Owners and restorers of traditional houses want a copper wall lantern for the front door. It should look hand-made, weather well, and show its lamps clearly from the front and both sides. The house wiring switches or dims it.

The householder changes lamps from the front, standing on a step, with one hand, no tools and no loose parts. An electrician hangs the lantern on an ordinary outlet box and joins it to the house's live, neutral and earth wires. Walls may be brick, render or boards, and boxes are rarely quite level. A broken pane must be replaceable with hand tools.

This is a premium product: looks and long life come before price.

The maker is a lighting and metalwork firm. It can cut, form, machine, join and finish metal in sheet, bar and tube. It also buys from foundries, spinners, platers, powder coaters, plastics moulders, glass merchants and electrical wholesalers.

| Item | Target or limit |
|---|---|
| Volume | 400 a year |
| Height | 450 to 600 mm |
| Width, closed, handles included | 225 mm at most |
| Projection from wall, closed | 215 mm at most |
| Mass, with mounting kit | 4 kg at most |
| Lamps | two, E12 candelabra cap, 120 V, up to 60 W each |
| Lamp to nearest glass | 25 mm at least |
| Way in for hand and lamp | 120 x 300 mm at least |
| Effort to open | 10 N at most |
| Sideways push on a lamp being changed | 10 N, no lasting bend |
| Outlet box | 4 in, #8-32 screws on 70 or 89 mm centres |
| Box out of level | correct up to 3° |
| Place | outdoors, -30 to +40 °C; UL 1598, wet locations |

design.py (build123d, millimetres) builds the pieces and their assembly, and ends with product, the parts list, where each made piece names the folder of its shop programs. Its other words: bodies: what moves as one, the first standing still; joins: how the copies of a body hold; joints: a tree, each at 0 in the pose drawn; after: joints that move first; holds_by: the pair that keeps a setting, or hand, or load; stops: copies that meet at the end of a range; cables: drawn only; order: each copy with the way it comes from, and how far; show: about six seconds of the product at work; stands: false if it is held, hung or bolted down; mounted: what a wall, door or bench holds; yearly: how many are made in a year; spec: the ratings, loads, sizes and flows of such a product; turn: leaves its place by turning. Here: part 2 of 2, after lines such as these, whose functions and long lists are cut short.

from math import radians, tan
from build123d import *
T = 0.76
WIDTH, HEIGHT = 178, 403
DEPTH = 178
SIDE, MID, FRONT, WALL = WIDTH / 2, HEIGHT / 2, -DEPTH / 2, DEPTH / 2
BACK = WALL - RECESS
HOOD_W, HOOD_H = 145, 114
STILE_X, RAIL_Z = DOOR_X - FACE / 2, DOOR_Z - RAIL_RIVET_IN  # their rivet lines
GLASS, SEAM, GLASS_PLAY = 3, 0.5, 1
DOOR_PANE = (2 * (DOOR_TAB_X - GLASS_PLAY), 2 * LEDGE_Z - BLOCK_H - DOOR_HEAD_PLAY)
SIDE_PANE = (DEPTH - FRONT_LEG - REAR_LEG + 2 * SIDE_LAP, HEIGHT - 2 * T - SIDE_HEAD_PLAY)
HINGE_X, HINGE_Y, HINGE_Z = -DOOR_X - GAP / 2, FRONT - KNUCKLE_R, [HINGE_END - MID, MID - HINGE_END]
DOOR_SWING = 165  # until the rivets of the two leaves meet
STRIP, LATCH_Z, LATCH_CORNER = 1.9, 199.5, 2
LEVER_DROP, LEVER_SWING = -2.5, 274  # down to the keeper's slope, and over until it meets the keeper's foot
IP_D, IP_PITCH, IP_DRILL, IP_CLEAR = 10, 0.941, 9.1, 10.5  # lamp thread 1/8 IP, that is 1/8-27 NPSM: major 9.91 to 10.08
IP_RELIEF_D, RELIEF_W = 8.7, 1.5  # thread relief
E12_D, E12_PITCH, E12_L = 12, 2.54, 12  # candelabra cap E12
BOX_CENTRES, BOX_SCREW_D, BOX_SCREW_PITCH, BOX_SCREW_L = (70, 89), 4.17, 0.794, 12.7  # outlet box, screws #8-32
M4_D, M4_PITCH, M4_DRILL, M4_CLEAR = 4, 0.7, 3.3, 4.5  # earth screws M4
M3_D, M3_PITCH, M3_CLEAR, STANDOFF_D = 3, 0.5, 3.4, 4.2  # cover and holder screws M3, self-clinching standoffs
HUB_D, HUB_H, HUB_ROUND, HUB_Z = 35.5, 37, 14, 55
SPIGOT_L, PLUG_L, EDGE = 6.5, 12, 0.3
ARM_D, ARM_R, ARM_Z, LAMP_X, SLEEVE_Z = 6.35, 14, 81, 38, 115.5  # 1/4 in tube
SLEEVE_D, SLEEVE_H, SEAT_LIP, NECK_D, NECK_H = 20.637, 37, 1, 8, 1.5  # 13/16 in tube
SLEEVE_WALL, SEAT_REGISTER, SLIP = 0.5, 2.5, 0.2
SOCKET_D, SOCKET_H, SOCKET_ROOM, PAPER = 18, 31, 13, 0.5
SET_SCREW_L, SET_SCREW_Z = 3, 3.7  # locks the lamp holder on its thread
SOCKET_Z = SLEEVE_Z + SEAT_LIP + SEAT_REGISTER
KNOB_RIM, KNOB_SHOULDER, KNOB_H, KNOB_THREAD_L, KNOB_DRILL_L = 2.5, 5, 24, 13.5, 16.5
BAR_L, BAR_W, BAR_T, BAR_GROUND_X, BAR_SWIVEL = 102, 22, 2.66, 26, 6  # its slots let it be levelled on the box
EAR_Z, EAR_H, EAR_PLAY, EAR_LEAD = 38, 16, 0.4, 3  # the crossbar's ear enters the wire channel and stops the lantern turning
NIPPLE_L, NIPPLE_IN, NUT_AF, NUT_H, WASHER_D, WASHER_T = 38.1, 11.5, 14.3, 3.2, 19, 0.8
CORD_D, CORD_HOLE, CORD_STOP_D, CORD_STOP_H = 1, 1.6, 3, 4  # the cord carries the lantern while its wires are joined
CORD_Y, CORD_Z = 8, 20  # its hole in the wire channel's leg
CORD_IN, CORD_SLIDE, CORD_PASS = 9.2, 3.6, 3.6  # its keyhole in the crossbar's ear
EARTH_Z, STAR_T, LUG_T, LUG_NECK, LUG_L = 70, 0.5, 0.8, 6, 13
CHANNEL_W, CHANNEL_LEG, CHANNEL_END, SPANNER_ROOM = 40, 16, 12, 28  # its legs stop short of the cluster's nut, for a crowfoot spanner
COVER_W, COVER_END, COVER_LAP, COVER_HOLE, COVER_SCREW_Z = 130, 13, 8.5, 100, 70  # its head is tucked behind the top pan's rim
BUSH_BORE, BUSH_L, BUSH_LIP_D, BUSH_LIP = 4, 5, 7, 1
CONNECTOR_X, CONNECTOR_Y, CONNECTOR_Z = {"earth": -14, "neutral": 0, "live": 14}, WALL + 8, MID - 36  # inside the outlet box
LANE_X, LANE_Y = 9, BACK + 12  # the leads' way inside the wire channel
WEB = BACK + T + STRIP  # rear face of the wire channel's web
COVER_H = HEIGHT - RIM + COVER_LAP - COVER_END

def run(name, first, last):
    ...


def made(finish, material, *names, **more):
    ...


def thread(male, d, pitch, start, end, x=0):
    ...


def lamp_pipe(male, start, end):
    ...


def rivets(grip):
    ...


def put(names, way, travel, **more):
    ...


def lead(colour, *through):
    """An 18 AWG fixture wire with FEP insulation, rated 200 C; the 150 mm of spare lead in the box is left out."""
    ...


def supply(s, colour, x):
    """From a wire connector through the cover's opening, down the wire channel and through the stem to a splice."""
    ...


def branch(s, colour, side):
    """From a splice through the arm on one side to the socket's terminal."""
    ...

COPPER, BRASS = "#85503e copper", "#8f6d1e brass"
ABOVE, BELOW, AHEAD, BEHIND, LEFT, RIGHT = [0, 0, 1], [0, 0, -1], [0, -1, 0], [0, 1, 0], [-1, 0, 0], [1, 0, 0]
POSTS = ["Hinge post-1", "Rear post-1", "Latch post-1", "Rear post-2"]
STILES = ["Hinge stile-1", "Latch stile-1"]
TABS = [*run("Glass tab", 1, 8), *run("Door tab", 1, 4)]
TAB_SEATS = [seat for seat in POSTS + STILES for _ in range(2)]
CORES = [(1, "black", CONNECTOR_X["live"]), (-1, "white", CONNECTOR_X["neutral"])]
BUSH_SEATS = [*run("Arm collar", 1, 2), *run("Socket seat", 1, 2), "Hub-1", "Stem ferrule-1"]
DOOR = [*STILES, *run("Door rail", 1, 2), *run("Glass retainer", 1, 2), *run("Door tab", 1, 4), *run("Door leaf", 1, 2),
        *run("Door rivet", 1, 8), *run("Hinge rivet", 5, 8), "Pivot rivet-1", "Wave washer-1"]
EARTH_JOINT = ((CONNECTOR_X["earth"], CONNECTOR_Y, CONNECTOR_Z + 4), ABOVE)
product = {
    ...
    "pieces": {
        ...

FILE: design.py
        **made(BRASS, "brass C360", "Socket seat", threads=[lamp_pipe(True, SOCKET_Z - SLEEVE_Z + RELIEF_W, SOCKET_Z - SLEEVE_Z + SPIGOT_L)]),
        **made("brass", "brass C360", "Cap nut", threads=[lamp_pipe(False, 0, KNOB_THREAD_L)]),
        **made("zinc steel", "mild steel S235", "Crossbar", threads=[lamp_pipe(False, BAR_T, 0), thread(False, M4_D, M4_PITCH, BAR_T, 0, -BAR_GROUND_X)]),

        **{name: rivets(2 * T) for name in ("Frame rivet", "Hood rivet", "Door rivet", "Hinge rivet")},
        "Keeper rivet": rivets(T + STRIP),
        **{name: {"bought": "brass butt hinge 28 x 20, fast pin", "material": "brass C260", "finish": BRASS} for name in ("Post leaf", "Door leaf")},
        "Wave washer": {"bought": "DIN137 M4", "material": "phosphor bronze", "finish": "brass"},  # drawn flat
        "Door pane": {"bought": "tempered glass pane 3 mm, seamed edges, %.1f x %.1f" % DOOR_PANE, "material": "glass", "finish": "clear"},
        "Side pane": {"bought": "tempered glass pane 3 mm, seamed edges, %.0f x %.0f" % SIDE_PANE, "material": "glass", "finish": "clear"},
        "Setting block": {"bought": "self-adhesive silicone setting block 25 x 3 x 1.5", "material": "silicone", "finish": "black rubber"},
        "Socket": {"bought": "porcelain lamp holder E12, 120 V 75 W, with 1/8 IP bracket tapped for a set screw", "material": "porcelain", "finish": "white ceramic", "grams": 14,
                   "threads": [lamp_pipe(False, 0, SPIGOT_L + 1), thread(False, E12_D, E12_PITCH, SOCKET_H, SOCKET_H - E12_L),
                               {"male": False, "d": M3_D, "pitch": M3_PITCH, "from": [0, -SOCKET_D / 2, SET_SCREW_Z], "to": [0, -IP_D / 2, SET_SCREW_Z]}]},
        "Holder screw": {"bought": "ISO4026 M3x3", "material": "stainless steel 304", "finish": "stainless steel"},
        "Insulator": {"bought": "fibre insulating sleeve for candelabra holders", "material": "card", "finish": "tan paper", "grams": 1},
        "Bulb": {"bought": "candle bulb B9.5 E12, 120 V 60 W", "material": "glass", "finish": "#ffeccf", "grams": 12,
                 "threads": [thread(True, E12_D, E12_PITCH, SOCKET_H + SEAT_REGISTER - SLEEVE_H, SOCKET_H + SEAT_REGISTER - SLEEVE_H - E12_L)]},
        "Crimp splice": {"bought": "closed-end crimp connector 22-14 AWG", "finish": "white plastic", "grams": 1},
        "Wire connector": {"bought": "twist-on wire connector 22-14 AWG", "finish": "orange plastic", "grams": 1},
        "Ring terminal": {"bought": "crimp ring terminal M4, 18 AWG", "material": "copper", "finish": "tin", "grams": 1},
        "Earth screw": {"bought": "ISO7045 M4x10", "material": "brass C260", "finish": "brass"},
        "Ground screw": {"bought": "ISO7045 M4x6", "material": "brass C260", "finish": "brass"},
        "Star washer": {"bought": "toothed lock washer DIN 6797 M4", "material": "phosphor bronze", "finish": "brass"},
        "Earth nut": {"bought": "ISO4032 M4", "material": "brass C360", "finish": "brass"},
        "Wire bush": {"bought": "ribbed push-in insulating bush for a 3/16 in bore", "material": "PTFE", "finish": "white plastic"},
        "Cable tie": {"bought": "heat-stabilised cable tie 2.5 mm", "material": "PA6", "finish": "black plastic"},
        "Lock washer": {"bought": "toothed lock washer 1/8 IP", "material": "phosphor bronze", "finish": "brass"},
        "Lock nut": {"bought": "hexagon lock nut 1/8 IP", "material": "brass C360", "finish": "brass", "threads": [lamp_pipe(False, 0, NUT_H)]},
        "Nipple": {"bought": "lamp nipple 1/8 IP x 1 1/2 in", "material": "brass C360", "finish": "brass", "threads": [lamp_pipe(True, 0, NIPPLE_L)]},
        "Box screw": {"bought": "outlet box screw #8-32 x 1/2 in", "material": "stainless steel 304", "finish": "stainless steel",
                      "threads": [thread(True, BOX_SCREW_D, BOX_SCREW_PITCH, 0, -BOX_SCREW_L)]},
        "Standoff": {"bought": "STANDOFF M3x16", "material": "stainless steel 303", "finish": "stainless steel"},
        "Cord stop": {"bought": "copper crimp stop for 1 mm stainless steel cord, 100 mm of cord between two", "material": "copper", "finish": "tin"},
        "Cover screw": {"bought": "ISO7045 M3x6", "material": "brass C260", "finish": "brass"},
    },
    "bodies": {
        "frame": ["Floor pan-1"],
        "door": [*DOOR, "Setting block-1", "Door pane-1"],
        "lever": ["Latch lever-1"],
    },
    "joins": [
        *[[name, seat, "solder"] for name, seat in zip(TABS, TAB_SEATS)],  # soft solder
        ["Vent curb-1", "Top pan-1", "solder"],  # soft solder, all round
        *[[rail, stile, "solder"] for rail in run("Door rail", 1, 2) for stile in STILES],  # the riveted laps are sweated with soft solder, which keeps the door square
        *[[name, "Wire channel-1", "press"] for name in run("Standoff", 1, 2)],
        ["Cord stop-1", "Wire channel-1", "solder"], ["Cord stop-2", "Crossbar-1", "rests"],  # the first bears on the leg when the cord is pulled, the second on the ear
        ["Wall gasket-1", "Rear cover-1", "glue"], ["Setting block-1", "Glass retainer-1", "glue"],  # by their adhesive backs
        ["Pivot rivet-1", "Latch stile-1", "stake"],
        *[[name, "Floor pan-1", "rests"] for name in run("Side pane", 1, 2)],  # the tabs keep it upright against the rims
        ["Cable tie-1", "Wire bush-5", "rests"],  # it grips the leads, and bears on the bush when they are pulled
        *[[f"Wire bush-{n}", seat, "press"] for n, seat in enumerate(BUSH_SEATS, 1)],
        ["Stem-1", "Hub-1", "solder"], ["Stem-1", "Stem ferrule-1", "solder"],  # the cluster is silver-brazed by torch, in a jig that holds candles and flats true
        *[[a, b, "solder"] for n in (1, 2) for a, b in ((f"Arm collar-{n}", "Hub-1"), (f"Arm-{n}", f"Arm collar-{n}"), (f"Socket seat-{n}", f"Arm-{n}"))],
        *[[f"{name}-{n}", f"Socket seat-{n}", "rests"] for name in ("Insulator", "Candle sleeve") for n in (1, 2)],
    ],
    "joints": [
        {"name": "door", "type": "hinge", "on": "frame", "moves": "door", "at": [HINGE_X, HINGE_Y, MID], "axis": BELOW, "range": [0, DOOR_SWING],
         "after": {"latch": 90}, "holds_by": "hand"},  # it swings freely once the latch is up; there is no stay
        {"name": "latch", "type": "hinge", "on": "door", "moves": "lever", "at": [STILE_X, FRONT, LATCH_Z], "axis": AHEAD, "range": [LEVER_DROP, LEVER_SWING],
         "holds_by": ["Wave washer-1", "Latch lever-1"]},
    ],
    "stops": [
        {"joint": "door", "at": 0, "between": ["Latch stile-1", "Top pan-1"]},
        {"joint": "door", "at": DOOR_SWING, "between": ["Hinge rivet-5", "Hinge rivet-1"]},
        {"joint": "latch", "at": LEVER_DROP, "between": ["Latch lever-1", "Keeper-1"]},
        {"joint": "latch", "at": LEVER_SWING, "between": ["Latch lever-1", "Keeper-1"]},
    ],

    "cables": [
        *[supply(*core) for core in CORES],
        *[branch(s, finish, side) for s, finish, _ in CORES for side in (-1, 1)],
        lead("green", *[((0, WEB + STAR_T + 2, EARTH_Z + z), ABOVE) for z in (LUG_NECK, LUG_L)], ((-LANE_X, LANE_Y, EARTH_Z + 40), ABOVE),
             ((-LANE_X, LANE_Y, CONNECTOR_Z - 16), ABOVE), ((-LANE_X, WALL - 2, CONNECTOR_Z - 7), BEHIND), EARTH_JOINT),
        lead("green", *[((-BAR_GROUND_X, WALL - BAR_T - STAR_T - 2, z), BELOW) for z in (MID - LUG_NECK, CONNECTOR_Z)], EARTH_JOINT),
        {"d": CORD_D, "finish": "stainless steel", "through": [  # the steel cord; its slack is left out
            ["frame", [CHANNEL_W / 2 + 3, BACK + T + CORD_Y, MID + CORD_Z], LEFT],
            ["frame", [CHANNEL_W / 2 - 4, BACK + T + CORD_Y, MID + CORD_Z], LEFT],
            ["frame", [0, WALL - CORD_IN - CORD_SLIDE, MID + EAR_Z - 4], ABOVE],
            ["frame", [0, WALL - CORD_IN - CORD_SLIDE, MID + EAR_Z + 4], ABOVE]]},
    ],
    "order": [
        {"put": ["Floor pan-1"]},
        *[step for n, name in enumerate(POSTS) for step in (
            {"group": f"post {n + 1}", "steps": [{"put": [name]}, put(run("Glass tab", 2 * n + 1, 2 * n + 2), RIGHT if n < 2 else LEFT, 20)]},
            put(f"@post {n + 1}", LEFT if n < 2 else RIGHT, 30))],
        put("Back panel-1", ABOVE, HEIGHT),
        {"group": "roof", "steps": [{"put": ["Top pan-1"]}, put("Vent curb-1", ABOVE, 20), put("Deflector-1", ABOVE, 20), put(run("Hood rivet", 1, 2), ABOVE, 10),
                                    put("Hood-1", ABOVE, 40), put(run("Hood rivet", 3, 6), ABOVE, 10)]},
        put("@roof", ABOVE, 30),
        put(run("Frame rivet", 1, 4), AHEAD, 10),
        put(run("Frame rivet", 5, 10) + run("Frame rivet", 17, 19), LEFT, 10),
        put(run("Frame rivet", 11, 16) + run("Frame rivet", 20, 22), RIGHT, 10),
        # The door is hung and the keeper lined up while the sides are open for the dolly; no glass is in yet
        {"group": "door", "steps": [
            {"put": ["Door rail-1"]}, put("Hinge stile-1", LEFT, 20), put("Latch stile-1", RIGHT, 20), put("Door rail-2", ABOVE, 30),
            put(run("Door tab", 1, 2), RIGHT, 20), put(run("Door tab", 3, 4), LEFT, 20),
            put(run("Glass retainer", 1, 2), BEHIND, 20), put(run("Door rivet", 1, 8), AHEAD, 10),
            *[put(name, AHEAD, 10) for name in ("Wave washer-1", "Latch lever-1", "Pivot rivet-1")]]},
        put("@door", AHEAD, 30),
        *[put([f"Post leaf-{n}", f"Door leaf-{n}"], AHEAD, 10) for n in (1, 2)],
        put(run("Hinge rivet", 1, 8), AHEAD, 10),
        put("Keeper-1", AHEAD, 10), put(run("Keeper rivet", 1, 2), AHEAD, 10),
        # From here on the door stands wide open
        *[{"put": [f"Side pane-{n}"], "turn": {"at": [s * (SIDE - 2 * T - GLASS), 0, T], "axis": [0, -s, 0], "angle": 20},
           "path": [[-s * 18, 0, 13], [0, -DEPTH, 0]]} for n, s in ((1, -1), (2, 1))],
        {"group": "channel", "steps": [{"put": ["Wire channel-1"]}, put(run("Standoff", 1, 2), AHEAD, 20), put("Cord stop-1", RIGHT, 20)]},
        put("@channel", BEHIND, 30), put("Star washer-1", AHEAD, 20), put("Earth screw-1", AHEAD, 20),
        *[put(name, BEHIND, 20) for name in ("Star washer-2", "Ring terminal-1", "Earth nut-1")],
        {"group": "cluster", "steps": [
            {"put": ["Hub-1"]}, put("Stem-1", BELOW, 15), put("Stem ferrule-1", BEHIND, 15),
            *[put(f"{name}-{n}", way, 15) for n, way in ((1, LEFT), (2, RIGHT)) for name in ("Arm collar", "Arm")],
            put(run("Socket seat", 1, 2), ABOVE, 40),
            *[{"put": [f"Wire bush-{n}"], "path": [[s * (BUSH_L + 3), 0, 0], [0, 0, HUB_H]]} for n, s in ((1, 1), (2, -1))],
            put(run("Wire bush", 3, 5), ABOVE, 40), put("Wire bush-6", BEHIND, 15), put("Cable tie-1", ABOVE, 40),
            *[put(run(name, 1, 2), ABOVE, 40) for name in ("Socket", "Crimp splice")], put(run("Holder screw", 1, 2), AHEAD, 10),
            put("Hub cap-1", ABOVE, 25), put("Hub plug-1", ABOVE, 20),
            *[put(run(name, 1, 2), ABOVE, 40) for name in ("Insulator", "Candle sleeve")]]},
        {"put": ["@cluster"], "path": [[0, -20, 0], [0, 0, 20], [0, -DEPTH, 0]]},
        put("Lock washer-1", BEHIND, 20), put("Lock nut-1", BEHIND, 20),
        {"put": ["Rear cover-1"], "turn": {"at": [0, BACK + T, COVER_END + COVER_H], "axis": RIGHT, "angle": 4}, "path": [[0, 0, -12], [0, 40, 0]]},
        put(run("Cover screw", 1, 2), BEHIND, 15), put("Wall gasket-1", BEHIND, 15),
        put("Setting block-1", BEHIND, 20), put("Door pane-1", BEHIND, 20),
        # On site
        {"group": "bracket", "steps": [
            {"put": ["Crossbar-1"]},
            *[put(names, AHEAD, 40) for names in (run("Box screw", 1, 2), "Star washer-3", "Ring terminal-2", "Ground screw-1", "Nipple-1", "Lock nut-2", "Lock nut-3")],
            {"put": ["Cord stop-2"], "path": [[0, CORD_SLIDE, 0], [0, 0, -10], [0, -40, 0]]}]},
        put(run("Wire connector", 1, 3), BEHIND, 20),
        put("@bracket", BEHIND, 40),  # the bracket is on the outlet box, and the lantern is lifted onto it
        put("Cap nut-1", AHEAD, DEPTH),
        {"put": run("Bulb", 1, 2), "path": [[0, 0, 40], [0, -DEPTH, 0]]},
    ],

    # The house switch, and the breaker that guards the leads, are outside the product.
    "show": [{"light": True, "seconds": 1}, {"move": {"latch": 90}, "seconds": 0.8}, {"move": {"door": 110}, "seconds": 1.8},
             {"move": {"door": 0}, "seconds": 1.6}, {"move": {"latch": 0}, "seconds": 0.8}],
    "stands": False,
    "mounted": ["Crossbar-1", *run("Box screw", 1, 2)],
    "spec": {"volts": 120, "watts": 120, "size": [None, None, HEIGHT + HOOD_H], "grams": 4500,
             "hot": {name: degrees for piece, degrees in (("Bulb", 200), ("Candle sleeve", 90)) for name in run(piece, 1, 2)},
             "mates": [["Crossbar-1", f"holes {centres}"] for centres in BOX_CENTRES]},
}
